**Background**

Mid-sized factories load machine tools, assemble units and deburr parts by hand, often over two shifts. They need a floor-standing six-axis industrial robot arm to take over this work. A control cabinet already exists and stands apart from the arm.

**Goals**

- Carry 18 kg of gripper and part anywhere in reach, with the load's centre up to 150 mm ahead of the tool face and 80 mm off its axis.
- Reach at least 1,550 mm from the upright axis to the centre of the wrist.
- Swing at least 300° about the upright axis. Tilt the tool 110° and turn it 300° either way.
- Move the three axes that place the wrist at 140°/s or more, and the three that aim the tool at 300°/s or more.
- Return to a taught point within 0.1 mm.
- Make 12 transfers a minute.
- Hold its pose when the power fails.
- Offer fixing points for the gripper's hoses.

**Constraints**

- Tool face to ISO 9409-1-40-4-M6.
- Floor plates in use have four M16 threads on a 300 mm square.
- The cabinet has six three-phase 200 V servo outputs, for 10 kW of motors in all. Its lines plug in at one place on the arm's foot.
- At most 250 kg, the limit of the customers' hoists.
- 5 to 40 °C, with dust and splashes to IP54. The arm is wiped, never hosed.
- 400 arms a year, sold as a mid-priced product.
- The maker is a machine builder with a good machining shop. Large steel dies can't be paid for at this volume, and two fitters build each arm with hand tools and a hoist.

# The design

**Holding 18 kg at full stretch**

The shoulder sets the scale. I number the joints J1 (upright) to J6 (tool). J2 lies 170 mm ahead of J1, the lower arm is 790 mm long, and the forearm runs 780 mm to the wrist centre, offset 140 mm at the elbow. Stretched out, that gives 170 + 790 + √(140² + 780²) = 1,752 mm.

I estimate the moving masses, drives included, at 39 kg for the lower arm, 21 for the elbow, 16 for the forearm and 5 for the wrist. With the load at its worst offset, J2 holds (39 × 0.40 + 21 × 0.92 + 16 × 1.40 + 5 × 1.65 + 18 × 1.86) × 9.81, or about 970 Nm. J3 holds (21 × 0.13 + 16 × 0.61 + 5 × 0.85 + 18 × 1.07) × 9.81, or about 350 Nm.

A balancer at the shoulder would relieve J2, but it adds pivots and weight. A 3 kW motor of 14.3 Nm through 107.7:1 at 80% gives 1,230 Nm, and the reducer is rated at 1,225 Nm. That holds the arm without a balancer. J1 takes the same motor, J3 one of 1.5 kW, and the wrist three of 400 W: 8.7 kW in all. Motors of 4 kW at J1 and J2 would bring the sum to 10.7 kW, more than the cabinet feeds.

Free play decides the reducers. One arcminute at J1 is 1,750 × 0.00029 = 0.5 mm at the wrist, so ordinary planetary gearboxes with several arcminutes are out. I buy cycloidal reducers for J1 to J3 and strain wave reducers for J4 to J6. They bring their own main bearings, so the joints need few others.

The lower arm stands on one side only. A forked one would need a second bearing in line at each end. Instead, the elbow bolts to the arm's inner face, which brings the forearm back into the plane of J1. The price is a twist in the lower arm of 60 kg × 9.81 × 0.162 m = 95 Nm. A closed box takes that well, so the arm is a hollow beam 136 mm deep with 7 mm walls and three ring ribs.

Base, turret and lower arm are iron. In aluminium with the same walls, the lower arm would bend more than twice as far, and its own weight sits only about 0.4 m from J2. Beyond the elbow the balance tips: each kilogram in the fork costs 1.4 × 9.81 = 14 Nm at J2. The elbow housing, forearm tube, fork and wrist housing are therefore A356 aluminium.

**Six motors' cables past turning joints**

A cable round the outside of J1 would have to pay out 0.84 m for 300° at a radius of 160 mm, where it can catch. I lead the harness up the middle instead. The J1 motor stands 140 mm aside and drives a 100-tooth wheel from a 40-tooth pinion. The wheel sits on a hollow centre gear, through which a fixed tube of 58 mm bore passes.

The harness twists in that tube and above it. I allow ±170° over 464 mm, or 366° a metre; I estimate that the thickest cables bear about 490; an endurance test must confirm it. The tube hangs 114 mm below the base's deck to give this length. If it ended at the deck, 350 mm would remain and the twist would be 486° a metre, with no margin.

At J2 and J3 the harness runs in loops behind the arm and through the hollow lower arm between them. J4 is hollow too, so its motor sits beside it and drives by belt, 24 to 38 teeth. An aluminium tube that turns with the forearm keeps the cables off the fast shaft.

**A wrist that no cable crosses**

The J5 and J6 motors could sit at the elbow and drive through nested shafts. That would save 3.4 kg × 0.42 m × 9.81 = 14 Nm at J2, but needs two long shafts, and turning J4 would then disturb both other axes. A J6 motor in the wrist itself would drag power and encoder cables across J5. I put both motors in the fork, with a belt down each prong. J5's belt drives its reducer. J6's belt drives a cross shaft on the J5 axis, and a pair of mitre gears turns the motion toward the tool.

No cable passes J5, so J6 can turn ±360°. In return, J5 disturbs J6: 130° of tilt turns the tool 130/50 = 2.6°, which the controller must cancel. Shims of 0.5 mm nominal thickness set the mitre gears' mesh.

The J5 reducer alone locates the wrist along its axis. The ball bearing in the other prong isn't clamped in its eye: it has 1 mm of room to slide inward.

**Castings without dies**

At 400 a year, sand casting suits the frame and the domed covers. It gives hollow shapes from cheap patterns, and asks for draft, rounded roots and stock on machined faces. The large castings are stress relieved before machining.

Some openings earn their place twice. The lower arm's core stands in two 40 × 84 mm windows, which later pass the cables. The fork's near eye is Ø80 and the far one Ø86, so both can be bored in line from one side. Four holes through its webs bolt it down for machining.

Sheet metal parts are laser cut, which needs no tooling. The cut gears and mitre shafts are carburised 20MnCr5, ground on their seats. Gaskets are cut from NBR sheet with simple steel-rule dies. Motors, reducers, belts, bearings, seals and screws are bought.

**When an axis overruns**

Software limits act first, and solid stops back them up at J1 to J3. At J1's peak torque the block sees 2,450 / 0.142 = 17 kN. It is let into a slot in the base, and made of quenched and tempered C45. At J2 the force is 3,060 / 0.134 = 23 kN. Two hardened Ø10 dowels take it in shear, at 23,000 / 157 = 146 MPa, so the block's screws only hold it down against tipping.

These forces leave out the arm's speed. At 170°/s and 2.03 m from J1, the load alone brings ½ × 18 × 6.0² = 320 J, while J1's 5 mm buffer takes at most 17,000 × 0.005 = 85 J. J1 needs a deeper buffer, and J2 and J3 the same sum, before release.

**Building it**

The base goes on an open stand. The turret, with its centre gear, wheel and J1 reducer, is lowered on and held by nine M12 screws from below. Then come the cable tube, the J1 motor, the J2 drive, the lower arm, the elbow, the J4 drive and the forearm tube. The fork arrives with its wrist complete from the bench. The harness is drawn in from below while everything is open. Clamps, panel, glands and covers follow, and the floor plate closes the base. Four M12 lifting points on the turret serve the hoist.

**Against the brief**

- Load: met on static torque. J2 needs 970 of 1,225 Nm and J3 350 of 410. At the wrist, 18 × 9.81 × 0.28 plus 2.5 for its own weight is 52 Nm, against 70 at J4 and 63 at J5. J6 needs 14 of 25. The 20 kg for which the arm is rated would take 1,010 Nm at J2, 370 at J3, 57 at J4 and J5, and 16 at J6. The masses behind this are estimates, to be weighed; until then the 20 kg rating isn't shown, as J3 and J5 keep under a tenth in hand.
- Reach: met, 1,752 mm against 1,550.
- Swing, tilt and turn: met, with 340° for 300°, ±130° for 110° and ±360° for 300°.
- Speed: set at 165°/s or more for J1 to J3, and 360°/s or more at the wrist; to be tested under load.
- Return within 0.1 mm, and 12 transfers a minute: to be tested.
- Holding without power: every motor has a spring brake; to be tested.
- Hose fixings: met, with a shelf on the turret and twelve M8 threads on the lower arm, elbow and fork. Without the fork's two, a hose would hang free over the 770 mm between the elbow's last thread and the tool face.
- Tool face and floor pattern: met, with four M6 threads on a 40 mm circle in a Ø50 spigot, and four Ø18 holes for M16 on a 300 mm square.
- Cabinet: met, 8.7 of 10 kW at 200 V through one socket in the base.
- Mass: met by estimate, 204 kg, plus about 3 kg of grease, against 250; to be weighed.
- IP54 and 5 to 40 °C: to be tested.
- Tooling: met, no large dies. Price and the two fitters' hours: not costed.

Some weak spots stay open. J1's stop acts only about 1° past its travel, so the software limits must move in. Nothing solid stops J4, so a software fault there could overtwist the harness: a trailing stop must be added. The J1 tube is open at the top and needs a hood, and its drain under the base must be kept clear. The harness can only be renewed as a whole; the buyer must be asked if that suits. The encoders' backup cells need changing every year, and they sit behind the panel with the 200 V socket, where hands would be next to live lines. They need a cover of their own. Even so, the cabinet must be locked off first and the cells changed one at a time; before release, a trial must show that one cell alone keeps all six turn counts.

design.py (build123d, millimetres) builds the pieces and their assembly, and ends with product, the parts list, where each made piece names the folder of its shop programs. Its other words: bodies: what moves as one, the first standing still; joins: how the copies of a body hold; joints: a tree, each at 0 in the pose drawn; couples: gears, screws, belts and cables; order: each copy with the way it comes from, and how far; show: about six seconds of the product at work; stands: false if it is held, hung or bolted down; mounted: what a wall, door or bench holds; in_place: wound, tied or threaded where it sits; yearly: how many are made in a year; spec: the ratings, loads, sizes and flows of such a product; drives: what moves each axis; tools: tool points with their payload; unit: two parts of one bought reducer or screw; harnesses: wires and cables with their ends, holds and runs, cut to length; fills: oil, gas, sand, potting or vacuum in a vessel, not drawn. Part 1 of 6:

FILE: design.py
"""Six-axis industrial robot arm: 20 kg payload, 1,752 mm reach, floor mounted."""

import math
from dataclasses import dataclass, replace
from functools import cache
from types import SimpleNamespace as Sizes

from build123d import *


# ---------------------------------------------------------------- links and pose
J2_AHEAD, J2_HIGH = 170, 504
LOWER_LINK, ELBOW_OFFSET, FOREARM_LINK, WRIST_LINK = 790, 140, 780, 120
# J1 from straight ahead, J2 back from upright, J3 up from square to the lower arm, J5 up from straight
POSE = {"J1": -17, "J2": 25.2, "J3": 1, "J4": 0, "J5": 39, "J6": 0}
TRAVEL = {"J1": (-170, 170), "J2": (-145, 70), "J3": (-73, 165), "J4": (-180, 180), "J5": (-130, 130), "J6": (-360, 360)}
PAYLOAD_KG = 20
ANCHOR_STUB = 6  # of the anchor screws' length in the foundation only so much is drawn

# A piece's own place, and turns that point its z another way
HOME = Location()
DOWN, TO_NEAR, TO_FAR, TO_FRONT, TO_REAR = Rot(180, 0, 0), Rot(90, 0, 0), Rot(-90, 0, 0), Rot(0, 90, 0), Rot(0, -90, 0)

# One frame a link: x ahead, y to the motor side, z up or along the lower arm
BASE = Pos(0, 0, ANCHOR_STUB)
TURRET = BASE * Rot(0, 0, POSE["J1"])
ARM = TURRET * Pos(J2_AHEAD, 0, J2_HIGH) * Rot(0, -POSE["J2"], 0)
ELBOW = ARM * Pos(0, 0, LOWER_LINK) * Rot(0, -POSE["J3"], 0)
FOREARM = ELBOW * Pos(0, 0, ELBOW_OFFSET) * Rot(POSE["J4"], 0, 0)
WRIST = FOREARM * Pos(FOREARM_LINK, 0, 0) * Rot(0, -POSE["J5"], 0)
FLANGE = WRIST * Rot(POSE["J6"], 0, 0)

# ---------------------------------------------------------------- fits and standards
FIT, PLAY = 0.04, 0.05  # off a spigot's diameter; a side inside bought units
DRAFT, PAD_DRAFT = 1.5, 5  # degrees on a casting's walls, and on its low pads
PRESS, SLIDE = 0.02, 0.02  # interference of a bearing's tight seat, and play of its sliding one
LEAD_IN, EDGE_BREAK, STEP_IN = 1, 0.5, 0.6  # chamfers at the mouth of a deep and a shallow seat; by how much a stepped mouth is wider than its seat
ROOT, CAST_EDGE, TIGHT_ROOT = 5, 3, 2  # radii on castings: inside, outside, and where features crowd
ARROW = Sizes(start=10, tip=44, wide=3, head=8, high=1)  # cast in pairs, for the two senses of an axis
GASKET, GASKET_GAP = 1, 0.8  # as cut, and as squeezed
GROOVE_DEEP, GROOVE_WIDE = 0.76, 1.36  # O-ring grooves, in cords
PITCH = {3: 0.5, 4: 0.7, 5: 0.8, 6: 1, 8: 1.25, 10: 1.5, 12: 1.75, 16: 2, 25: 1.5}
CLEARANCE = {3: 3.4, 4: 4.5, 5: 5.5, 6: 6.6, 8: 9, 10: 11, 12: 13.5, 16: 18}
COUNTERBORE = {3: 6.5, 4: 8, 5: 10, 6: 11, 8: 15, 10: 18, 12: 20}
CAP_HEAD = {3: 5.5, 4: 7, 5: 8.5, 6: 10, 8: 13, 10: 16, 12: 18, 16: 24}
CAP_KEY = {3: 2.5, 4: 3, 5: 4, 6: 5, 8: 6, 10: 8, 12: 10, 16: 14}
SUNK_HEAD, SUNK_KEY = 2.24, {3: 2, 4: 2.5, 5: 3, 6: 4, 8: 5}
BEARINGS = {"6016": (80, 125, 22), "6815": (75, 95, 10), "6911": (55, 80, 13), "6901": (12, 24, 6)}  # bore, outside, width
RING_GAP = 0.2  # between a bearing's two rings as they are drawn
SPRING_WASHER, PLAIN_WASHER, SEALING_WASHER = (8.1, 12.7, 2), (5.3, 10, 1), (4.3, 9, 0.8)  # DIN 7980 M8, ISO 7089 M5 and nylon M4: bore, outside, thickness
COPPER_WASHER = (10.2, 16, 1)  # DIN 7603 A
NUTS = {4: (7, 3.2), 6: (10, 5.2)}  # ISO 4032: across flats, and high
RING_TERMINAL = 1  # its thickness under an earth nut or screw
DOWEL_PIN = Sizes(d=6, long=14, end=0.6, hole=8.5)  # ISO 2338
ZERO_DOWEL = Sizes(d=4, long=10, end=0.4, hole=6.5)  # ISO 2338
STOP_DOWEL = Sizes(d=10, long=30, end=1, hole=15.5, seat=9.97)  # ISO 8734, hardened; seat: the reamer for its tight end
GAUGE_PIN, GAUGE_PIN_DEEP = 6, 12  # at the zero of J1, J2 or J3 this pin passes through one link into the next

# ---------------------------------------------------------------- bought drives
# Servo motors: flange face at z = 0, shaft toward +z, sockets toward +x (power with brake, then encoder: how far off the axis and behind the face)
LARGE_MOTOR = Sizes(frame=130, ears=13, circle=145, screw=8, pilot=110, pilot_high=5, stator=130, brake=168, length=204, shaft=24, shaft_long=36, shoulder=5.5, key=8, key_high=3, sockets=((86, 100), (76, 149)), socket=26)
MIDDLE_MOTOR = Sizes(frame=100, ears=10, circle=115, screw=8, pilot=95, pilot_high=3, stator=105, brake=138, length=165, shaft=19, shaft_long=30, shoulder=4, key=6, key_high=2.5, sockets=((58, 60), (58, 90)), socket=18)
SMALL_MOTOR = Sizes(frame=60, ears=7.5, circle=70, screw=5, pilot=50, pilot_high=3, stator=68, brake=98, length=120, shaft=14, shaft_long=30, shoulder=4, key=5, key_high=2, sockets=((39, 40), (39, 78)), socket=16)

# Reducers: output face at z = 0, input side toward +z; flange: its two faces; collar and spigot: the case before and behind it
J1_UNIT = Sizes(output=170, output_long=67, bore=73, collar=206, collar_from=5, outside=250, flange=(15, 51), spigot=206, length=67, circle=233, pins=52, module=1.75, sun=48, planet=33, face=10, crank=16)
J2_UNIT = Sizes(output=160, output_long=68, bore=36, collar=186, collar_from=6, outside=226, flange=(35, 57), spigot=186, length=68, circle=208, pins=40, module=1.5, sun=18, planet=48, face=11, crank=16)
J3_UNIT = Sizes(output=118, output_long=54, bore=26, collar=136, collar_from=5, outside=159, flange=(25, 43), spigot=136, length=54, circle=148, pins=40, module=1, sun=18, planet=48, face=9, crank=10)
J4_UNIT = Sizes(output=116, output_long=30, bore=36, collar=146, collar_from=8, outside=146, flange=(8, 51), spigot=112, length=63, circle=132, ratio=50, hub=45, hub_bore=36, hub_span=(32, 76), cam=80, cam_span=(36, 48))
J5_UNIT = Sizes(output=70, output_long=16, bore=0, collar=86, collar_from=3, outside=107, flange=(21, 27.5), spigot=70, length=37, circle=96, ratio=80, hub=18, hub_bore=0, hub_span=(18, 38.5), cam=58, cam_span=(21, 30))
J6_UNIT = Sizes(output=66, output_long=20, bore=18, collar=72, collar_from=0.5, outside=93, flange=(13, 22), spigot=70, length=41, circle=82, ratio=50, hub=24, hub_bore=12, hub_span=(27, 45), cam=48, cam_span=(29, 37))
PLANET_GAP, CRANK_DEEP, FLEXSPLINE_WALL = 1, 20, 1
CRANK_ANGLES = {"J1": (60, 180, 300), "J2": (90, 210, 330), "J3": (90, 210, 330)}

# ---------------------------------------------------------------- base
FOOT, FOOT_CORNER, FOOT_PLATE, FOOT_HIGH, FOOT_PAD = 360, 15, 20, 26, 52
FOOT_RELIEF, FOOT_RELIEF_HIGH = 196, 2
ANCHOR_SQUARE = 300
DOWEL_D, DOWELS = 8, ((-110, -165), (110, -165))
DRUM = ((154, FOOT_PLATE), (140, 107), (133, 196))  # radius and height of its waisted flank
BASE_HIGH, BASE_WALL, RIM_INSIDE = 212, 11, 253
DECK_UNDER, DECK_TOP, J1_SEAT, DECK_PAD, DECK_PAD_HIGH = 180, 202, 199, 160, 4
BASE_RIB, BASE_RIB_FOOT, BASE_RIB_TOE, BASE_RIB_ANGLES = 9, 50, 90, (45, 90, 135, 225, 270, 315)  # under the deck
BOX_REAR, BOX_WIDE, BOX_BOTTOM, BOX_MIDDLE, BOX_TOP, BOX_CORNER = -192, 152, 8, 81, 149, 14
PANEL_SEAT, PANEL, PANEL_THICK, PANEL_OPENING, PANEL_HOLES = -157, (130, 114), 3, (104, 92), (117, 100)
PANEL_AT = Pos(PANEL_SEAT - GASKET_GAP, 0, BOX_MIDDLE) * TO_REAR * Rot(0, 0, -90)  # its x is the base's -y, its y is up
PANEL_WELL, PANEL_WELL_CORNER = (PANEL[0] + 4, PANEL[1] + 4), 9
INLET, INLET_HOLES, INLET_CUTOUT, INLET_UP, INLET_HIGH, INLET_DEEP = (113, 43, 3.5), (103, 32), (86, 35), 20, 26, 21  # heavy-duty housing, size 16B
INLET_AT = PANEL_AT * Pos(0, INLET_UP, PANEL_THICK + GASKET_GAP)
TRAY_WIDE, TRAY_LONG, TRAY_LIP, TRAY_THICK, TRAY_DOWN = 98, 104, 22, 2, 43
# Self-clinching studs stand on the panel's inner face and leave no hole open; grip lies under the nut
EARTH_STUD = Sizes(d=6, long=12, grip=RING_TERMINAL, at=[PANEL_AT * Pos(0, -14) * DOWN])
TRAY_STUDS = Sizes(d=4, long=10, grip=TRAY_THICK, at=[PANEL_AT * Pos(hand * 38, -30) * DOWN for hand in (-1, 1)])
TRAY_AT = Pos(PANEL_SEAT - GASKET_GAP, 0, BOX_MIDDLE - TRAY_DOWN)
HOLDER, HOLDER_EAR, CELL_D, CELL_LONG, CELL_APART = (60, 36, 12), (10, 10, 3), 14.5, 50.5, 17
HOLDER_AT = TRAY_AT * Pos(55, -27, TRAY_THICK)
BOARD, BOARD_HOLES, STANDOFF_HIGH = (46, 46, 1.6), (38, 38), 8
BOARD_AT = TRAY_AT * Pos(67, 21, TRAY_THICK + STANDOFF_HIGH)
J1_TUBE_D, J1_TUBE_BORE, J1_TUBE_TOP, J1_TUBE_FLANGE, J1_TUBE_FLANGE_THICK = 65, 58, 344, 100, 4
J1_TUBE_AT = Pos(0, 0, DECK_UNDER)
J1_TUBE_FOOT = 66  # the tube hangs down so far, to give the harness length for its twist
J1_OUTPUT_CIRCLE, J1_TUBE_CIRCLE = 132, 90
BASE_EARTH_AT = Rot(0, 0, 170) * Pos(J1_OUTPUT_CIRCLE / 2, 0, DECK_UNDER) * DOWN  # on bare, turned iron
GUARD = Sizes(outside=72, high=9, bore=53, mouth=7, spigot=12, tight=0.1)  # the harness glides on it where it leaves the tube
FLOOR_PLATE, FLOOR_OPENING, FLOOR_CIRCLE, FLOOR_SEAT, FLOOR_THICK = 320, 280, 306, 8, 2
FLOOR_PLATE_AT = Pos(0, 0, FLOOR_SEAT - GASKET_GAP) * DOWN
FLOOR_RECESS = FLOOR_PLATE + 2
# Old grease leaves under the J1 reducer: through its carrier, down into the deck and out at the far side
GREASE_WAY, J1_PORT_AT, J1_OUTLET_AT = 6, Pos(0, J1_OUTPUT_CIRCLE / 2, J1_SEAT), Pos(0, 131, 190) * TO_FAR
J1_PORT_DEEP, J1_OUTLET_DEEP = J1_SEAT - J1_OUTLET_AT.position.Z, J1_OUTLET_AT.position.Y - J1_PORT_AT.position.Y + GREASE_WAY
J1_STOP_SEAT, J1_STOP_TONGUE, J1_STOP_WIDE, J1_STOP_BOTTOM, J1_STOP_HOLES = 119, 13, 56, 152, (20, 32)  # the block's foot, let into the drum
J1_STOP_SCREWS_AT = Pos(J1_STOP_SEAT + J1_STOP_TONGUE, 0, 172) * TO_FRONT
J1_STOP_BOSS, J1_STOP_CORNER = (44, 72, 48), 6.5  # behind the stop block, and in its slot
J1_STOP_NECK = Sizes(inside=126, flare=193, outside=146, top=234)  # radii and heights of the wide part that passes the reducer
J1_STOP_HEAD = Sizes(wide=30, root=150, tip=195, under=226, top=252)
J1_STOP_HORN, J1_STOP_HORN_AT = Sizes(d=20, high=15, root=1), Pos(142, 0, J1_STOP_HEAD.top)  # the turret's dog strikes its buffer
J1_BUFFER_D, J1_BUFFER_TIGHT = 30, 0.3
ZERO_PAD, ZERO_PAD_AT = (24, 14, 12), Pos(-139, 0, 201) * TO_REAR * Rot(0, 0, 90)  # on the rear of the rim: wide, high, deep
J1_ZERO_R, J1_ZERO_FLOOR = 137, 133.5  # the gauge pin drops through the turret's brim into a slot in that pad

# ---------------------------------------------------------------- turret
J1_AT = Pos(0, 0, J1_SEAT)
TURRET_SEAT = J1_SEAT + J1_UNIT.flange[1]
BRIM_R, BRIM_UNDER, BRIM_TOP = 155, 270, 283
TURRET_R, TURRET_SHOULDER, ROOF_R, ROOF = 119, 330, 111, 343
J1_MOTOR_SEAT, ROOF_STEP = 364, Sizes(front=62, radius=102, top=361)  # the roof rises behind the cheek
GEAR_ROOM_R, GEAR_ROOM_TOP, BEARING_BOSS_R = 107, 311, 73
LOBE_X, LOBE_R, LOBE_ROOT = 52, 87, 40
SLING_BOSS, SLING_X, SLING_Y, SLING_Z, MOTOR_SLING_Z = 25, 76, 150, 281, 300
PINION_WELL, PINION_WELL_FLOOR, PILOT_DEEP = 102, 284, 10  # under the J1 motor
MOTOR_BOSS_R, MOTOR_BOSS_UNDER, MOTOR_BOSS_BACK, MOTOR_EAR, MOTOR_EAR_ROOT = 65, 275, 205, 22, 45
SLINGS_AT = (*[Pos(x, -SLING_Y, SLING_Z) * TO_NEAR for x in (-SLING_X, SLING_X)], Pos(-SLING_X, SLING_Y, SLING_Z) * TO_FAR, Pos(SLING_X, MOTOR_BOSS_BACK, MOTOR_SLING_Z) * TO_FAR)
SPOT_FACE, SPOT_FACE_DEEP = 18, 2  # for grease plugs
J1_INLET_R, J1_INLET_ANGLE = 86, -72
J1_INLET_AT = Rot(0, 0, J1_INLET_ANGLE) * Pos(J1_INLET_R, 0, ROOF)
BRIM_HOLE_R, BRIM_HOLE_ANGLES = 130, (-146, -135, -100, -80, -45, -34)
DOG, DOG_R = (32, 14, 16), 134  # under the rear of the brim: long, wide, high
J1_ZERO_AT, J1_ZERO_LONG = Pos(-J1_ZERO_R, 0, BRIM_TOP), BRIM_TOP - BRIM_UNDER + DOG[2]
CHEEK_NEAR, CHEEK_FAR, CHEEK_REAR, CHEEK_KNEE, CHEEK_CHIN, CHIN_ANGLE = -10, 25, -117, 397, 324, -62
WINDOW_X, WINDOW_TOP, WINDOW_CORNER = (-62, 48), 404, 22
GUSSETS, GUSSET = (-78, 72), Sizes(thick=16, long=30, top=416)  # behind the cheek
HUB_R, HUB_LAND, LAND_INSET = 121.5, 2, 8
HUB_BACK, HUB_BACK_R, HUB_ROOM_BACK, HUB_ROOM_R, J2_MOTOR_Y = 6, 112, 12, 78, 39
LUG_WIDE, LUG_ROOT, LUG_TOP, LUG_HOLES = 27, 41, 166, (133, 154)  # heights above J2
WHEEL_MODULE, WHEEL_TEETH, PINION_TEETH, WHEEL_UNDER, WHEEL_FACE = 2, 100, 40, 292, 14
J1_MOTOR_ANGLE, J1_BEARING_Z, J1_SEAL = 74.5, 308, (J1_TUBE_D, 85, 8)
J1_SEAL_Z = J1_BEARING_Z + BEARINGS["6016"][2] + 2
CENTRE_GEAR_BORE, CENTRE_NECK, CENTRE_COLLAR, JOURNAL_CHAMFER, JOURNAL_ROOT = 68, 77, 90, 0.8, 0.8
J1_PILOT_BEARING_Z = J1_UNIT.length - BEARINGS["6815"][2]  # in the reducer's carrier
WHEEL_SHOULDER = J1_BEARING_Z - WHEEL_UNDER
WHEEL_BORE, WHEEL_WEB, WHEEL_CIRCLE, CENTRE_FLANGE = 89, 9, 100, (110, 6)  # the wheel passes over the sun, and is bolted to a flange
CENTRE_SEATS = BEARINGS["6815"][0] - SLIDE, WHEEL_BORE - FIT / 2, BEARINGS["6016"][0] + PRESS  # for the pilot bearing, the wheel and the upper bearing
CENTRE_GEAR_AT = TURRET * Pos(0, 0, WHEEL_UNDER) * Rot(0, 0, J1_MOTOR_ANGLE)
SUN_SPAN = tuple(J1_SEAT + J1_UNIT.length + PLANET_GAP - WHEEL_UNDER + z for z in (0, J1_UNIT.face))
WHEEL_HOLE, WHEEL_HOLE_CIRCLE, WHEEL_HOLES = 24, 150, 6  # they lighten the wheel and let the grease through
# The turret's bores on J1, from below: diameter, mouth and floor
J1_BORES = {
    "reducer": (J1_UNIT.spigot, TURRET_SEAT, BRIM_TOP + 2),
    "bearing": (BEARINGS["6016"][1] + SLIDE, GEAR_ROOM_TOP, J1_BEARING_Z + BEARINGS["6016"][2]),
    "shoulder": (BEARINGS["6016"][1] - 12, J1_BEARING_Z + BEARINGS["6016"][2], J1_SEAL_Z),
    "seal": (J1_SEAL[1], J1_SEAL_Z, J1_SEAL_Z + J1_SEAL[2]),
    "tube": (J1_TUBE_D + 3, J1_SEAL_Z + J1_SEAL[2], ROOF),
}
J1_MOTOR_XY = tuple(WHEEL_MODULE * (WHEEL_TEETH + PINION_TEETH) / 2 * f(math.radians(J1_MOTOR_ANGLE)) for f in (math.cos, math.sin))
J1_MOTOR_AT = Pos(*J1_MOTOR_XY, J1_MOTOR_SEAT) * DOWN * Rot(0, 0, -90)
SHOULDER = Pos(J2_AHEAD, 0, J2_HIGH)
J2_FACE = -97
J2_AT = Pos(0, J2_FACE, 0) * TO_FAR
HUB_FACE = J2_FACE + J2_UNIT.flange[1]
LUG_FACE = HUB_FACE + HUB_LAND
HUB_SEAT_FLOOR = J2_FACE + J2_UNIT.length + PLANET_GAP + J2_UNIT.face + 3
J2_MOTOR_AT = SHOULDER * Pos(0, J2_MOTOR_Y, 0) * TO_NEAR * Rot(0, 0, -90)
J2_INLET_AT = SHOULDER * Pos(83, CHEEK_FAR - SPOT_FACE_DEEP, 0) * TO_FAR  # grease goes in beside the motor, and out through the arm
J2_ZERO_AT, J2_ZERO_LONG = SHOULDER * Pos(0, HUB_BACK, LUG_HOLES[0]) * TO_FAR, 24  # the gauge pin's guide runs on into the lug's lower hole
J2_STOP, J2_BUFFER_THICK, J2_STOP_ANGLE, J2_STOP_R, J2_STOP_BACK = (49, 40, 40), 15, 25, 134, 27.5  # long, radial, high
J2_STOP_AT = SHOULDER * Rot(0, -J2_STOP_ANGLE, 0) * Pos(-J2_STOP_BACK, HUB_FACE, -J2_STOP_R) * TO_NEAR
J2_BUFFER_AT = J2_STOP_AT * Pos(J2_STOP[0] / 2, 0, J2_STOP[2] / 2) * TO_FRONT
J2_STOP_SEAT, J2_STOP_HOLES, J2_BUFFER_SEAT, J2_BUFFER_HOLES = 31, ((-6, 0), (14, 0)), 5, 24
J2_STOP_DOWELS_AT = [J2_STOP_AT * Pos(4, hand * 11) for hand in (-1, 1)]  # they take the blow
STOP_CHAMFER = 1
STOP_EAR, STOP_EAR_R = (52, 66), 127  # on the hub, under the stop block
BACK_STOP, BACK_STOP_ANGLE, BACK_STOP_R = (32, 24, 68), 86, 130  # cast on the cheek
RATING_PLATE, RATING_HOLES, STUD_D, STUD_LONG = (84, 52, 0.8), (77, 45), 2, 5
RATING_AT = Pos(-5, CHEEK_NEAR, 434) * TO_NEAR
SHELF_WIDE, SHELF_THICK, SHELF_ANGLE, SHELF_ASIDE, SHELF_REACH, SHELF_HOLES = 86, 3, 246, 55, 195, ((-74, -28), (-58, -28))

# Input gears, along their motor's shaft
J1_PINION = Sizes(sleeve=40, sleeve_span=(6, 56), teeth_span=(56, 74), seat=65)
J2_INPUT = Sizes(sleeve=38, sleeve_span=(6, 40.5), teeth_span=(56, 68), seat=68, shoulder=3)
J3_INPUT = Sizes(sleeve=30, sleeve_span=(5, 35), teeth_span=(47, 57), seat=57, shoulder=4.5)
NECK_ROOT = 1
KEYWAY_OVER, KEYWAY_ROOT, RUN_OUT = 0.3, 0.5, 4  # room over a key; corners of a keyway that is quenched; width of the groove in which a blind keyway and a ground bore end

# ---------------------------------------------------------------- lower arm
ARM_INNER, ARM_OUTER, ARM_WALL, ARM_DRAFT = -94, -230, 7, 1.2
ARM_RIBS, ARM_RIB, ARM_RIB_HIGH = (210, 385, 548), 6, 10  # rings inside the beam
ARM_FOOT_R, ARM_HEAD_R, ARM_WAIST_R = 102, 85, 2050
ARM_INNER_EDGE, ARM_OUTER_EDGE, ARM_SLOPE_EDGE, ARM_RIM_EDGE = 12, 26, 7, 3
J2_FLOOR, J3_FLOOR, J3_FACE = -110, -129, -111
FOOT_SLOPE = ((ARM_OUTER - 1, 140), (-188, 62), (-114, -40))  # y, and z along the arm
HEAD_SLOPE = ((ARM_OUTER - 1, 606), (-205, 694), (-124, 805))
POCKET_R, POCKET = 87, ((43, 110), (77, 61))  # half width, and z along the arm
J2_SPOT_FACE, ARM_SPOT = 150, 2  # the screws at J2 and J3 bear on sunk faces
SCOOP, SCOOP_FLOOR, SCOOP_FOOT = ((23, 620), (53, 694), (68, 775)), -116, 717
HEAD_DISC_R, HEAD_FLAT_R, HEAD_PIN_R = 79, 57, 66
ARM_PAD, ARM_PAD_HIGH, ARM_PADS, ARM_PAD_HOLES = (70, 26), 3, (159, 576), 33
ARM_WINDOW, ARM_WINDOWS, ARM_COVER, ARM_COVER_HOLES = (40, 84), (280, 490), (68, 112, 4), (54, 96)  # core and cable openings
ARM_COVER_PAD, ARM_PAD_BOSS, J3_RECESS, J3_SEAT_DEEP = 2, 12, J3_UNIT.collar + 4, 3
GAUGE_HOLE, GAUGE_HOLE_DEEP = 6, 9  # takes a measuring target when the arm is calibrated
GAUGE_HOLE_AT = Pos(0, J3_FLOOR - 2, LOWER_LINK + HEAD_PIN_R) * TO_NEAR
J3_LUG_R = 112
J2_LUG, J2_LUG_X, J2_LUG_SLANT = (26, 32, 46), -5, 8.5  # wide, radial and high; just past the range its slanted front lies flat on the buffer
J2_LUG_FOOT = (64, 56, 10)  # spreads the blow over the arm's wall, and passes under both J2 stops
J3_LUG = (24, 28, 22)  # meets the elbow's block below the range
J3_UP_LUG, J3_UP_LUG_DRAFT, J3_UP_STOP, J3_UP_LUG_ON = (32, 34, 25), 8, 168.5, (5.5, 183)  # meets the side plate's boss above the range: its size and draft, J3 there, and its x and z on the elbow
J2_LUG_AT, J3_LUG_AT = (Pos(x, ARM_INNER, z) * TO_FAR for x, z in ((J2_LUG_X, J2_STOP_R), (0, LOWER_LINK - J3_LUG_R)))
J3_UP_LUG_AT = Pos(0, ARM_INNER, LOWER_LINK) * Rot(0, -J3_UP_STOP, 0) * Pos(J3_UP_LUG_ON[0], 0, J3_UP_LUG_ON[1]) * TO_FAR
LUG_ZEROS_AT = [Pos(0, ARM_INNER + J2_LUG[2], LUG_HOLES[0]) * TO_FAR, J3_LUG_AT * Pos(0, 0, J3_LUG[2])]  # holes for the gauge pin
ARM_EARTH_BOSS, ARM_EARTH_AT = 16, Pos(0, ARM_OUTER + 16, 514) * TO_FAR  # faced bare through the upper window
J2_CLUSTER = ((63, (-32, -16, 0, 16, 32)), (47, (-21, 21)))  # radius, and angles from the cluster's middle
J3_CLUSTER = ((43.5, (-27, -9, 9, 27)), (28, (-18, 18)))
J2_CLUSTERS, J3_CLUSTERS = (80, 206, 332), (90, 330)  # their middles
J2_PLUGS, J3_PLUGS = (polar(60, 143), polar(60, 269)), (polar(44, 146),)

# ---------------------------------------------------------------- elbow
J3_AT = Pos(0, J3_FACE, 0) * TO_FAR
J3_SEAT = J3_FACE + J3_UNIT.flange[1]
J3_MOTOR_Y, J3_MOTOR_LAND = 1, 2
J3_MOTOR_AT = Pos(0, J3_MOTOR_Y, 0) * TO_NEAR
ELBOW_HALF, ELBOW_WALL, ELBOW_R, ELBOW_REAR, ELBOW_FRONT, ELBOW_TOP, ELBOW_CROWN, ELBOW_EDGE = 65, 8, 89, 8, 191, 266, 35, 4
ELBOW_DRAFT = 1.2
J3_CASE_BACK, J3_SEAT_FLOOR, J3_NECK = -36, J3_FACE + J3_UNIT.length + PLANET_GAP + J3_UNIT.face + 2, 80  # the gear case inside
ELBOW_CHIN = ((138, -14), (ELBOW_FRONT, 42))
COWL_END, COWL_FRONT, COWL_WALL, COWL_SCREW_BOSS, COVER_WALL = 140, 152, 8, 14, 4
COWL_LID = Sizes(high=32, edge=14, draft=8, well=10, seat=6)
COWL_SCREWS = ((-78, 0), (-44, 64), (-22, -75), (59, -53), (139, 10), (134, 71), (45, 78))
NOSE_R, NOSE_THROAT, BELT_BULGE_R, BELT_BULGE_END = 80, 86, 33, 207
J4_FACE = 266
J4_AT = Pos(J4_FACE, 0, 0) * TO_REAR
J4_AXIS = Pos(0, 0, ELBOW_OFFSET)
NOSE_END, NOSE_FLOOR = J4_FACE - J4_UNIT.flange[1], J4_FACE - J4_UNIT.length - 1
TOP_PADS, TOP_PAD, TOP_PAD_Z, TOP_PAD_HOLES = (60, 130), (24, 88), 282, 60
SIDE_PLATE, SIDE_PLATE_CORNER, SIDE_PLATE_HOLES, SIDE_OPENING, SIDE_BOSS_Y, SIDE_MIDDLE = (116, 91, 3), 9, (100, 75), (88, 62), -82, (79, 211)
SIDE_FLARE, SIDE_FLARE_AT = (156, 112), (12, -4, -44)  # the boss's root, from the middle of its face
SIDE_PLATE_AT = Pos(SIDE_MIDDLE[0], SIDE_BOSS_Y - GASKET_GAP, SIDE_MIDDLE[1]) * TO_NEAR
ELBOW_PAD, ELBOW_PAD_HOLES = (54, 24, 4), 30
ELBOW_PAD_BOSS = (16, 18)  # behind each hole, which it keeps blind: across and deep
ELBOW_PAD_AT = Pos(98, -ELBOW_HALF - ELBOW_PAD[2], 134) * TO_NEAR
J3_ARROWS_R, J3_ARROWS_ANGLE = 108, 50
VENT_AT, VENT_SPOT_FACE = Pos(ELBOW_FRONT - SPOT_FACE_DEEP, 24, 252) * TO_FRONT, 12
REAR_COVER = Sizes(size=(112, 134), corner=27, high=49, edge=17, draft=11, well=10, seat=10)
REAR_MIDDLE, REAR_PAD, REAR_OPENING, REAR_HOLES = 191, 2, (86, 110), (40, 122)
REAR_COVER_AT = Pos(ELBOW_REAR - REAR_PAD - GASKET_GAP, 0, REAR_MIDDLE) * TO_REAR * Rot(0, 0, -90)
COWL_LID_AT = Pos(0, COWL_END + GASKET_GAP, 0)
J3_STOP, J3_STOP_X, J3_STOP_HOLES, J3_STOP_WELL, J3_STOP_SEAT = (48, 32, 20), 106, 26, 14, 6
J3_STOP_LAND, J3_STOP_BOSS, J3_STOP_BOSS_X = (58, 28), (56, 20, 28), 101  # under the block, and inside the wall
J3_STOP_KEY, J3_STOP_KEY_CORNER, J3_STOP_POCKET = (42, 16, 4.5), 6.5, 5  # the block's tenon takes the blow in a pocket so deep
J3_ZERO_AT, J3_ZERO_TAB = Pos(0, J3_SEAT, -J3_LUG_R) * TO_NEAR, 22  # the gauge pin's guide, in a tab of the reducer's land
J3_STOP_AT = Pos(J3_STOP_X, J3_SEAT, 0) * TO_NEAR
ZERO_BOSS, ZERO_BOSS_X, ZERO_BOSS_Y = (36, 72, 31), 191, -82
ZERO_BOSS_AT = Pos(ZERO_BOSS_X, ZERO_BOSS_Y, 124) * TO_NEAR
ZERO_WIDE, ZERO_THICK, ZERO_STEP, ZERO_BAR_X, ZERO_BLOCK_X, ZERO_FLAT = 30, 10, 6, (183, 216, 262), (264, 285), -71
ZERO_EYE_X, ZERO_EYE_D, ZERO_PIN_D, ZERO_PIN_X = 240, 14, 12, (ZERO_BAR_X[2] + ZERO_BLOCK_X[0]) / 2
ZERO_FACE = ZERO_BOSS_Y + ZERO_STEP - ZERO_THICK
ZERO_BAR_SCREW_X, ZERO_BAR_SEAT, ZERO_BLOCK_SCREW_X, ZERO_BLOCK_SEAT, ZERO_BLOCK_HOLES = 194, 3.5, 277, 10, 16
ZERO_BAR_DOWELS_AT = [Pos(ZERO_BAR_SCREW_X + hand * 6, ZERO_BOSS_Y, -hand * 9) * TO_NEAR for hand in (-1, 1)]  # from J4
ZERO_BLOCK_DOWEL_AT = Pos(ZERO_BLOCK_SCREW_X, ZERO_FLAT, 0) * TO_NEAR
BELT_SIGHT_AT = ZERO_BOSS_AT * Pos(2, -12)  # through this hole the J4 belt is seen to lie on its large pulley
J4_PLUG_AT = J4_AXIS * Pos(228, 0, J4_UNIT.outside / 2)
ZERO_ROOT = 5.5  # in the corners of the bar's step

# Toothed belts, 5M
BELT_PITCH, BELT_WIDE, BELT_BACK, BELT_LINE, BELT_GROOVE_R, BELT_GROOVE_DEEP, BELT_TIP_R = 5, 9, 1.7, 0.57, 1.6, 2.2, 0.4
SMALL_TEETH, J4_TEETH, PULLEY_FACE, PULLEY_RIM, PULLEY_RIM_OVER, PULLEY_HUB = 24, 38, 11, 1.5, 3, 24
CAP_THICK, CAP_SPIGOT = 2, (11.8, 1.5)
NOSE_CAP_D = 32  # at J4 the cap lies within the teeth's roots, and leads the motor's pulley into its belt
PULLEY_OUT = 21  # from a motor's face to its pulley's teeth
J4_CENTRES, J5_CENTRES, J6_CENTRES = 74.2, 290, 210  # belts of 305, 700 and 540
J4_MOTOR_X, PLATE_THICK, TENSION_TRAVEL = 162, 5, 4
J4_MOTOR_AT = Pos(J4_MOTOR_X, 0, ELBOW_OFFSET + J4_CENTRES) * TO_FRONT
J4_TRAVEL, J4_SLACK, BELT_CLEAR = 6, 1.5, 6.5  # the J4 motor's travel, whose middle lies so much nearer to J4; the cast channel's room round the belt
J4_PLATE, J4_PLATE_HOLES, J4_SEAT_CORNER = (60, 84), (28, 71), 13
J4_SEAT = J4_PLATE[0] + J4_TRAVEL, J4_PLATE[1] + 1
J4_SEAT_AT, J4_LEDGE = J4_MOTOR_AT * Pos(J4_SLACK, 0, PLATE_THICK) * DOWN, (164.5, 166)  # the seat is sunk in a ledge: its face and underside
J4_PULLEY_AT = J4_AXIS * Pos(J4_MOTOR_X + PULLEY_OUT + PULLEY_FACE, 0, 0) * TO_REAR  # its flange lies before the belt, the motor pulley's behind it
J4_PULLEY_BORE, J4_PULLEY_WEB = J4_UNIT.hub_bore - 1, J4_FACE - J4_UNIT.hub_span[1] - J4_MOTOR_X - PULLEY_OUT
BELT_GAUGE_AT = Pos(J4_MOTOR_X + PULLEY_OUT + PULLEY_FACE / 2, 61, 181) * TO_FAR  # the belt's tension is tried through this hole, in the middle of its span

# ---------------------------------------------------------------- forearm
RING_D, RING_THICK, RING_SEAT, RING_BORE, RING_SPIGOT, RING_SPIGOT_HIGH, RING_LIP, RING_PLAY = 147, 20, 13, 33, 104, 3, 2, 0.1
RING_AT = Pos(J4_FACE, 0, 0) * TO_FRONT
J4_OUTPUT_CIRCLE, LINER_CIRCLE = 84, 46
LINER_BORE, LINER_LONG, LINER_FLANGE, LINER_FLANGE_THICK = 29, 116, 56, 3
TUBE_START, TUBE_END, TUBE_R, TUBE_BORE, TUBE_FLANGE, TUBE_PLATE, TUBE_SPIGOT = J4_FACE + RING_THICK, 418, 45.5, 78, 12, (128, 160), 86
TUBE_COLLAR_R, TUBE_COLLAR, TUBE_RECESS, TUBE_SPIGOT_LONG, TUBE_CIRCLE = 48.5, 4, 4, 4, 124
TUBE_PLATE_AT, TUBE_PLATE_CORNERS, TUBE_PLATE_SIDES = Pos(TUBE_END - TUBE_FLANGE, 0, 0) * TO_REAR, (122, 102), 112
LINER_AT = Pos(TUBE_START, 0, 0) * TO_FRONT
TUBE_DOWELS_AT = [Pos(x, 0, hand * TUBE_CIRCLE / 2) * TO_FRONT for x, hand in ((TUBE_START, -1), (TUBE_END, 1))]  # they keep J4's zero across both joints
FORK_HALF, FORK_HIGH, FORK_WALL = 64, 156, 8
FORK_GAP, FORK_CROTCH, FORK_BOSS_R, FORK_BOSS_Y = 48, 635, 58, 43
FORK_WEB, PRONG_WEB, BELT_ROOM_X, BELT_ROOM = 51, 55, 581, (274, 114)
MOTOR_WINDOW_X, MOTOR_WINDOW, MOTOR_SEAT, MOTOR_SEAT_CORNER = 528, (160, 68), (160, 103), 8.5
TOOLING_X, TOOLING_STEP, TOOLING_HOLE = 617, 30, CLEARANCE[6]  # four holes through both webs, by which the casting is bolted down to be machined
HATCH_X, HATCH, HATCH_HOLES, HATCH_OPENING, HATCH_PAD = 519, (170, 86, 4), (74, 70), (126, 52), 3
HATCH_AT = Pos(HATCH_X, 0, -FORK_HIGH / 2 - HATCH_PAD - GASKET_GAP) * DOWN
FORK_PAD, FORK_PAD_HIGH, FORK_PAD_HOLES = (20, 118), 3, 100  # for the gripper's hoses; it runs across the parting, so that the pattern draws
FORK_PAD_AT = Pos(620, 0, FORK_HIGH / 2 + FORK_PAD_HIGH)
J5_AXIS = Pos(FOREARM_LINK, 0, 0)
COVER_LONG, COVER_WIDE, COVER_CORNER, COVER_LAND = 359, 148, 30, 18  # from J5
SIDE_COVER = Sizes(high=27, edge=26, draft=18, well=COUNTERBORE[4], seat=7)
COVER_NOTCH, NOTCH_SIZE, NOTCH_CORNER = (48, 18), (34, 50), 6
COVER_ARROWS = (-54, -2)  # for J5 and J6
COVER_SCREW_OUT, COVER_SCREW_FIRST, COVER_SCREW_STEP, COVER_SCREW_ANGLE = (COVER_WIDE - COVER_LAND) / 2, 13, 101, 34
COVER_SCREWS = (*((-COVER_SCREW_FIRST - k * COVER_SCREW_STEP, hand * COVER_SCREW_OUT) for k in (3, 2, 1, 0) for hand in (-1, 1)),
                *((COVER_LAND / 2 - COVER_LONG, hand * COVER_SCREW_OUT / 2) for hand in (-1, 1)),
                *(polar(COVER_SCREW_OUT, hand * COVER_SCREW_ANGLE) for hand in (-1, 1, 0)))
COVERS_AT = (J5_AXIS * Pos(0, -FORK_HALF - GASKET_GAP, 0) * TO_NEAR, J5_AXIS * Pos(0, FORK_HALF + GASKET_GAP, 0) * TO_FAR)
J5_MOTOR_AT = Pos(FOREARM_LINK - J5_CENTRES, FORK_WEB, 0) * TO_FAR * Rot(0, 0, 180)
J6_MOTOR_AT = Pos(FOREARM_LINK - J6_CENTRES, -FORK_WEB, 0) * TO_NEAR * Rot(0, 0, 180)
TENSION_PLATE, TENSION_HOLES = (62, 100), (36, 86)
BELT_Y = FORK_WEB + PULLEY_OUT

# ---------------------------------------------------------------- wrist
J5_FACE, J6_FACE = 32, 99
J5_AT = Pos(0, J5_FACE, 0) * TO_FAR
J6_AT = Pos(J6_FACE, 0, 0) * TO_REAR
J5_OUTPUT_CIRCLE, J6_OUTPUT_CIRCLE = 42, 59
WRIST_R, WRIST_HALF, WRIST_NECK_R, WRIST_COLLAR, GEAR_CHAMBER, CHAMBER_FLOOR = 54, 41, 40, 64, 55, 24
WRIST_END, J6_FLOOR = J6_FACE - J6_UNIT.flange[1], J6_FACE - J6_UNIT.length - 1
BEVEL_MODULE, BEVEL_TEETH, BEVEL_FACE, BEVEL_BACK, BEVEL_SHOULDER, BEVEL_SHAFT, BEVEL_COLLAR = 1.5, 20, 6, 18, 22, 12, 15  # from the apex
SHIM, KEY, KEY_HIGH = 0.5, (4, 4, 12), 1.5
TRUNNION = Sizes(seat=30.5, flange=74, flange_thick=5.5, circle=65, bearings_end=53, shoulder=51, end=64, o_ring=26.5)  # from the apex
CARTRIDGE = Sizes(outside=36, seat=44, flange=58, flange_thick=4, circle=48)  # from the apex
BEARING_CAP = Sizes(outside=88, ear=12, bore=72, thick=3, circle=89, seat=TRUNNION.shoulder + BEARINGS["6911"][2])
# The wrist housing's bores from its three sides: diameter, mouth and floor
WRIST_BORES = (
    (TO_FAR, {"recess": (J5_UNIT.collar + 2, WRIST_HALF, J5_FACE + 2), "seat": (J5_UNIT.output, J5_FACE + 2, J5_FACE)}),
    (TO_NEAR, {"recess": (TRUNNION.flange + 1, WRIST_HALF, TRUNNION.seat - SHIM), "seat": (GEAR_CHAMBER, TRUNNION.seat - SHIM, -CHAMBER_FLOOR)}),
    (TO_FRONT, {"reducer's seat": (J6_UNIT.spigot, WRIST_END, J6_FLOOR), "recess": (CARTRIDGE.flange + 1, J6_FLOOR, CARTRIDGE.seat - SHIM), "seat": (CARTRIDGE.outside, CARTRIDGE.seat - SHIM, BEVEL_BACK)}),
)
CROSS_SHAFT_END, CROSS_KEY_AT = FORK_WEB + SMALL_MOTOR.shaft_long, 73
WAVE_FROM, WAVE_TO = J6_FACE - J6_UNIT.hub_span[1], J6_FACE - J6_UNIT.hub_span[0]
J6_KEY_AT, END_WASHER, BEVEL_RELIEF = 62, (16, 2), 0.5
TRUNNION_SEAL, CROSS_SEAL, SEAL_TRACK = (55, 80, 7), (15, 24, 7), (12, 15, 12)  # bore, outside, width
WRIST_WALL, WRIST_ROOM_NEAR, WRIST_ROOM_FRONT, WRIST_SPOT = 10, -15, 30, 2.5  # the cored room for the mitre gears' grease
WRIST_DATUM = 12  # bored with the trunnion's seat, it gives the reducer's seat the same axis
WRIST_PLUGS_AT = [turn * Pos(0, 0, WRIST_R - SPOT_FACE_DEEP) for turn in (HOME, DOWN)]
J5_ZERO_PIN, J5_ZERO_AT = 10, Pos(0, -(WRIST_HALF + FORK_BOSS_Y) / 2, 46)  # at J5's zero a pin drops to this floor, between notches in fork and housing
J6_ZERO_SLOT = Sizes(wide=6, long=24, deep=3, in_flange=5)  # at J6's zero one stepped blade enters the slots in the housing's collar and the flange's rim
J6_ZERO_AT = Pos(WRIST_END - 7, 0, J6_UNIT.outside / 2 - J6_ZERO_SLOT.deep)
# Tool face to ISO 9409-1-40-4-M6
TOOL = Sizes(outside=72, plate=12, seat=7, spigot=50, recess=25, recess_deep=6, circle=40, thread=6, thread_deep=10, dowel=6)
TOOL_AT = Pos(J6_FACE, 0, 0) * TO_FRONT
TOOL_DOWEL_AT = Pos(-TOOL.circle / 2, 0, WRIST_LINK - J6_FACE)
TOOL_ZERO_AT = Rot(0, 0, 180) * Pos((TOOL.outside + J6_ZERO_SLOT.wide) / 2 - J6_ZERO_SLOT.in_flange, 0, TOOL.plate / 2)

# ---------------------------------------------------------------- what holds the harness
BUNDLES = (20, 15, 12, 10)  # across: through J1, over J2 and J3, behind J3, through J4
GROMMET_THICK, GROMMET_OVER = 12, 0.6
GROMMET_AT = Pos(0, 0, J1_TUBE_FOOT)
DRAIN = Sizes(d=8, bore=5, long=74, tight=0.3)  # leads what falls into the open tube through the floor plate
DRAIN_AT = GROMMET_AT * Pos(0, 20, GROMMET_THICK) * DOWN
CLAMP_WALL, CLAMP_WIDE, CLAMP_TAB, CLAMP_REACH = 2.5, 14, 3, 21
CLAMPS_AT = (Pos(4, CHEEK_FAR, 484) * Rot(0, 22, 0) * TO_FAR, Pos(112, CHEEK_FAR + 4, 612) * Rot(0, -8, 0) * TO_FAR * Rot(0, 0, 180))
BRACKET, BRACKET_THICK, BRACKET_SCREWS = ((62, 528), (78, 528), (100, 574), (122, 596), (122, 622), (80, 622), (62, 560)), 4, ((72, 540), (88, 566))
TRAY_POST, TURRET_POST, ELBOW_POST = (7, 75), (10, 150), (10, 90)  # hexagon bars for cable ties: across flats, and long
TRAY_POST_AT = TRAY_AT * Pos(TRAY_LONG - 6, 14, TRAY_THICK)
BRACKET_AT = Pos(0, CHEEK_FAR + BRACKET_THICK, 0) * TO_NEAR
GLAND = Sizes(thread=25, pitch=1.5, thread_long=8, flats=29, nut=6, dome=27, high=24, bore=BUNDLES[1])  # as tightened
COWL_GLAND_ANGLE, COWL_GLAND_Y, COWL_BOSS, COWL_BOSS_R = -138, 118, 36, 100
COWL_GLAND_AT = Pos(0, COWL_GLAND_Y, 0) * Rot(0, -COWL_GLAND_ANGLE, 0) * TO_FRONT * Pos(0, 0, COWL_BOSS_R)
CLAMP_BOSS, FORK_BRIDGE = 34, (16, 8)
ELBOW_CLAMP_AT = Pos(58, J3_MOTOR_Y - J3_MOTOR_LAND, 62) * Rot(0, -120, 0) * TO_FAR
FORK_CLAMP_AT = Pos(470, 0, -43) * Rot(0, 0, 90) * DOWN

YELLOW, BLACK = "#fcc400 paint", "blackened steel"


# ---------------------------------------------------------------- fastenings and seals
@dataclass
class Screws:
    """Like screws of one joint. A seat lies under a head or its washer, with its z toward the driver; grip is the length before the thread takes."""

    body: str
    frame: Location
    d: int
    length: int
    grip: float
    seats: list
    finish: str = BLACK
    standard: str = "ISO4762"
    drilled: float = 0  # where the tap drill runs on into a room
    through: float = 0  # the wall, where the thread runs through it
    washer: tuple = ()
    post: tuple = ()  # a spacer bolt's hexagon: across flats, and long

    @property
    def raised(self):
        return self.washer[2] if self.washer else 0


@dataclass
class Threads:
    """Like tapped holes. A mouth lies on the face, with its z out of the hole."""

    mouths: list
    d: int
    deep: float
    drilled: float = 0

    def __post_init__(self):
        self.pitch = PITCH[self.d]
        self.core = round(self.d - self.pitch, 1)
        self.drilled = self.drilled or self.deep + 2 * self.pitch


@dataclass
class Seal:
    """An O-ring in a face groove. The seat lies on the face, with its z out of the groove; that of a radial one lies in the middle of its groove in a shaft."""

    body: str
    frame: Location
    bore: int
    cord: float
    seat: Location
    radial: bool = False


def past(wall, d):
    """How deep a tap goes to cut right through a wall."""
    return math.ceil(wall + 2.5 * PITCH[d])


def tangent_angle(radius, x, y):
    """Where a line leaves a circle about the origin, anticlockwise, to reach a point."""
    return math.degrees(math.atan2(y, x) - math.acos(radius / math.hypot(x, y)))


def up(z):
    return Pos(0, 0, z)


def on_circle(place, circle, count, start=0.0):
    return [place * Pos(*polar(circle / 2, start + 360 * k / count)) for k in range(count)]


def on_corners(place, apart):
    return [place * Pos(i * apart[0] / 2, j * apart[1] / 2) for i in (-1, 1) for j in (-1, 1)]


def on_both_sides(place, x=0.0, y=0.0):
    return [place * Pos(hand * x / 2, hand * y / 2) for hand in (-1, 1)]


def on_points(place, points):
    return [place * Pos(*point) for point in points]


def on_clusters(place, cluster, middles, without=()):
    return [place * Pos(*polar(r, middle + a)) for middle in middles for r, angles in cluster for a in angles if middle + a not in without]


def through_case(place, unit, count, start=0.0):
    """Grip and seats of the screws that pass a reducer's flange."""
    return unit.flange[1] - unit.flange[0], on_circle(place * up(unit.flange[0]) * DOWN, unit.circle, count, start)


def on_ears(place, motor):
    return on_circle(place * up(-motor.ears) * DOWN, motor.circle, 4, 45)


J2_FLOOR_AT, J3_FLOOR_AT = Pos(0, J2_FLOOR, 0) * TO_NEAR, Pos(0, J3_FLOOR, LOWER_LINK) * TO_NEAR
ARM_COVERS_AT = [Pos(0, ARM_INNER + ARM_COVER_PAD + GASKET_GAP, z) * TO_FAR for z in ARM_WINDOWS]
BRACKET_SEATS = [Pos(x, CHEEK_FAR + BRACKET_THICK, z) * TO_FAR for x, z in BRACKET_SCREWS]
CAP_OUT = PULLEY_OUT + PULLEY_FACE
CAP_SCREW_OUT, CAP_GRIP = CAP_OUT + CAP_THICK, CAP_OUT + CAP_THICK - SMALL_MOTOR.shaft_long
SUNK, PLUG, VENT, ANCHOR, TIE_BAR = "ISO10642", "screw plug with collar and sealing ring,", "screw-in membrane vent IP67,", "socket head anchor screw class 10.9,", "hexagon spacer bolt,"
OWN_SCREW_GRAMS = {PLUG: 8, VENT: 3, ANCHOR: 120, TRAY_POST: 25, TURRET_POST: 105, ELBOW_POST: 65}

SCREWS = {
    "Anchor screw": Screws("base", BASE, 16, FOOT_HIGH + ANCHOR_STUB, FOOT_HIGH, on_corners(up(FOOT_HIGH), (ANCHOR_SQUARE, ANCHOR_SQUARE)), standard=ANCHOR),
    "J1 output screw": Screws("base", BASE, 12, 40, J1_SEAT - DECK_UNDER, on_circle(up(DECK_UNDER) * DOWN, J1_OUTPUT_CIRCLE, 9, 10)),
    "J1 tube screw": Screws("base", BASE, 4, 12, J1_TUBE_FLANGE_THICK, on_circle(up(DECK_UNDER - J1_TUBE_FLANGE_THICK) * DOWN, J1_TUBE_CIRCLE, 4, 45)),
    "J1 stop screw": Screws("base", BASE, 8, 25, J1_STOP_TONGUE, on_corners(J1_STOP_SCREWS_AT, J1_STOP_HOLES), standard=SUNK),
    "J1 grease outlet": Screws("base", BASE, 10, 8, 0, [J1_OUTLET_AT], YELLOW, PLUG, J1_OUTLET_DEEP),
    "Base earth screw": Screws("base", BASE, 6, 12, RING_TERMINAL, [BASE_EARTH_AT * up(RING_TERMINAL)], "zinc steel"),

    "Floor screw": Screws("base", BASE, 4, 10, FLOOR_THICK + GASKET_GAP, on_circle(FLOOR_PLATE_AT * up(FLOOR_THICK), FLOOR_CIRCLE, 8, 22.5)),
    "Panel screw": Screws("base", BASE, 5, 12, PANEL_THICK + GASKET_GAP, on_corners(PANEL_AT * up(PANEL_THICK), PANEL_HOLES)),
    "Inlet screw": Screws("base", BASE, 4, 8, INLET[2] + GASKET_GAP, on_corners(INLET_AT * up(INLET[2]), INLET_HOLES), washer=SEALING_WASHER),
    "Holder screw": Screws("base", BASE, 3, 6, HOLDER_EAR[2], on_both_sides(HOLDER_AT * up(HOLDER_EAR[2]), HOLDER[0] + HOLDER_EAR[0])),
    "Board screw": Screws("base", BASE, 3, 12, BOARD[2] + STANDOFF_HIGH, on_corners(BOARD_AT * up(BOARD[2]), BOARD_HOLES)),
    "Tray tie bar": Screws("base", BASE, 4, 4, 0, [TRAY_POST_AT], "zinc steel", TIE_BAR, post=TRAY_POST),
    "J1 case screw": Screws("turret", TURRET, 10, 55, *through_case(J1_AT, J1_UNIT, 14, 15), YELLOW),
    "J1 wheel screw": Screws("J1 centre gear", CENTRE_GEAR_AT, 5, 14, WHEEL_WEB, on_circle(DOWN, WHEEL_CIRCLE, 12, 15), through=CENTRE_FLANGE[1]),
    "J1 motor screw": Screws("turret", TURRET, 8, 30, LARGE_MOTOR.ears, on_ears(J1_MOTOR_AT, LARGE_MOTOR), washer=SPRING_WASHER),
    "J1 pinion screw": Screws("J1 rotor", TURRET, 8, 45, J1_PINION.seat - LARGE_MOTOR.shaft_long, [J1_MOTOR_AT * up(J1_PINION.seat)]),
    "J1 grease inlet": Screws("turret", TURRET, 10, 8, 0, [J1_INLET_AT], YELLOW, PLUG, through=ROOF - TURRET_SHOULDER),
    "J2 case screw": Screws("turret", TURRET, 10, 40, *through_case(SHOULDER * J2_AT, J2_UNIT, 16), YELLOW),
    "J2 motor screw": Screws("turret", TURRET, 8, 30, LARGE_MOTOR.ears, on_ears(J2_MOTOR_AT, LARGE_MOTOR), washer=SPRING_WASHER),
    "J2 gear screw": Screws("J2 rotor", TURRET, 8, 50, J2_INPUT.seat - LARGE_MOTOR.shaft_long, [J2_MOTOR_AT * up(J2_INPUT.seat)]),
    "J2 grease inlet": Screws("turret", TURRET, 10, 8, 0, [J2_INLET_AT], YELLOW, PLUG, 24),
    "J2 stop screw": Screws("turret", TURRET, 8, 45, J2_STOP_SEAT, on_points(J2_STOP_AT * up(J2_STOP_SEAT), J2_STOP_HOLES)),
    "J2 buffer screw": Screws("turret", TURRET, 4, 12, J2_BUFFER_SEAT, on_both_sides(J2_BUFFER_AT * up(J2_BUFFER_SEAT), y=J2_BUFFER_HOLES)),
    "Shelf screw": Screws("turret", TURRET, 5, 10, SHELF_THICK, on_points(up(ROOF + SHELF_THICK), SHELF_HOLES), YELLOW),
    "Bracket screw": Screws("turret", TURRET, 6, 16, BRACKET_THICK, BRACKET_SEATS[:1]),
    "Tie bar": Screws("turret", TURRET, 6, 16, BRACKET_THICK, BRACKET_SEATS[1:], "zinc steel", TIE_BAR, post=TURRET_POST),
    "J1 clamp screw": Screws("turret", TURRET, 6, 12, CLAMP_TAB, [CLAMPS_AT[0] * up(CLAMP_TAB)]),
    "J2 clamp screw": Screws("turret", TURRET, 6, 8, CLAMP_TAB, [CLAMPS_AT[1] * up(CLAMP_TAB)]),
    "J2 output screw": Screws("lower arm", ARM, 10, 30, J2_FACE - J2_FLOOR, on_clusters(J2_FLOOR_AT, J2_CLUSTER, J2_CLUSTERS, without=J2_CLUSTERS[:1]), YELLOW),
    "J2 grease plug": Screws("lower arm", ARM, 10, 12, 0, on_points(J2_FLOOR_AT, J2_PLUGS), YELLOW, through=J2_FACE - J2_FLOOR, washer=COPPER_WASHER),
    "J3 output screw": Screws("lower arm", ARM, 8, 30, J3_FACE - J3_FLOOR, on_clusters(J3_FLOOR_AT, J3_CLUSTER, J3_CLUSTERS), YELLOW),
    "J3 grease outlet": Screws("lower arm", ARM, 10, 8, 0, on_points(J3_FLOOR_AT, J3_PLUGS), YELLOW, PLUG, 20),
    "Arm cover screw": Screws("lower arm", ARM, 5, 12, ARM_COVER[2] + GASKET_GAP, [seat for place in ARM_COVERS_AT for seat in on_corners(place * up(ARM_COVER[2]), ARM_COVER_HOLES)], YELLOW, through=ARM_WALL + ARM_COVER_PAD),
    "Arm earth screw": Screws("lower arm", ARM, 5, 10, RING_TERMINAL, [ARM_EARTH_AT * up(RING_TERMINAL)], "zinc steel"),
    "J3 case screw": Screws("elbow", ELBOW, 6, 30, *through_case(J3_AT, J3_UNIT, 16, 11.25), YELLOW),
    "J3 motor screw": Screws("elbow", ELBOW, 8, 25, MIDDLE_MOTOR.ears, on_ears(J3_MOTOR_AT, MIDDLE_MOTOR), washer=SPRING_WASHER),
    "J3 gear screw": Screws("J3 rotor", ELBOW, 5, 35, J3_INPUT.seat - MIDDLE_MOTOR.shaft_long, [J3_MOTOR_AT * up(J3_INPUT.seat)]),
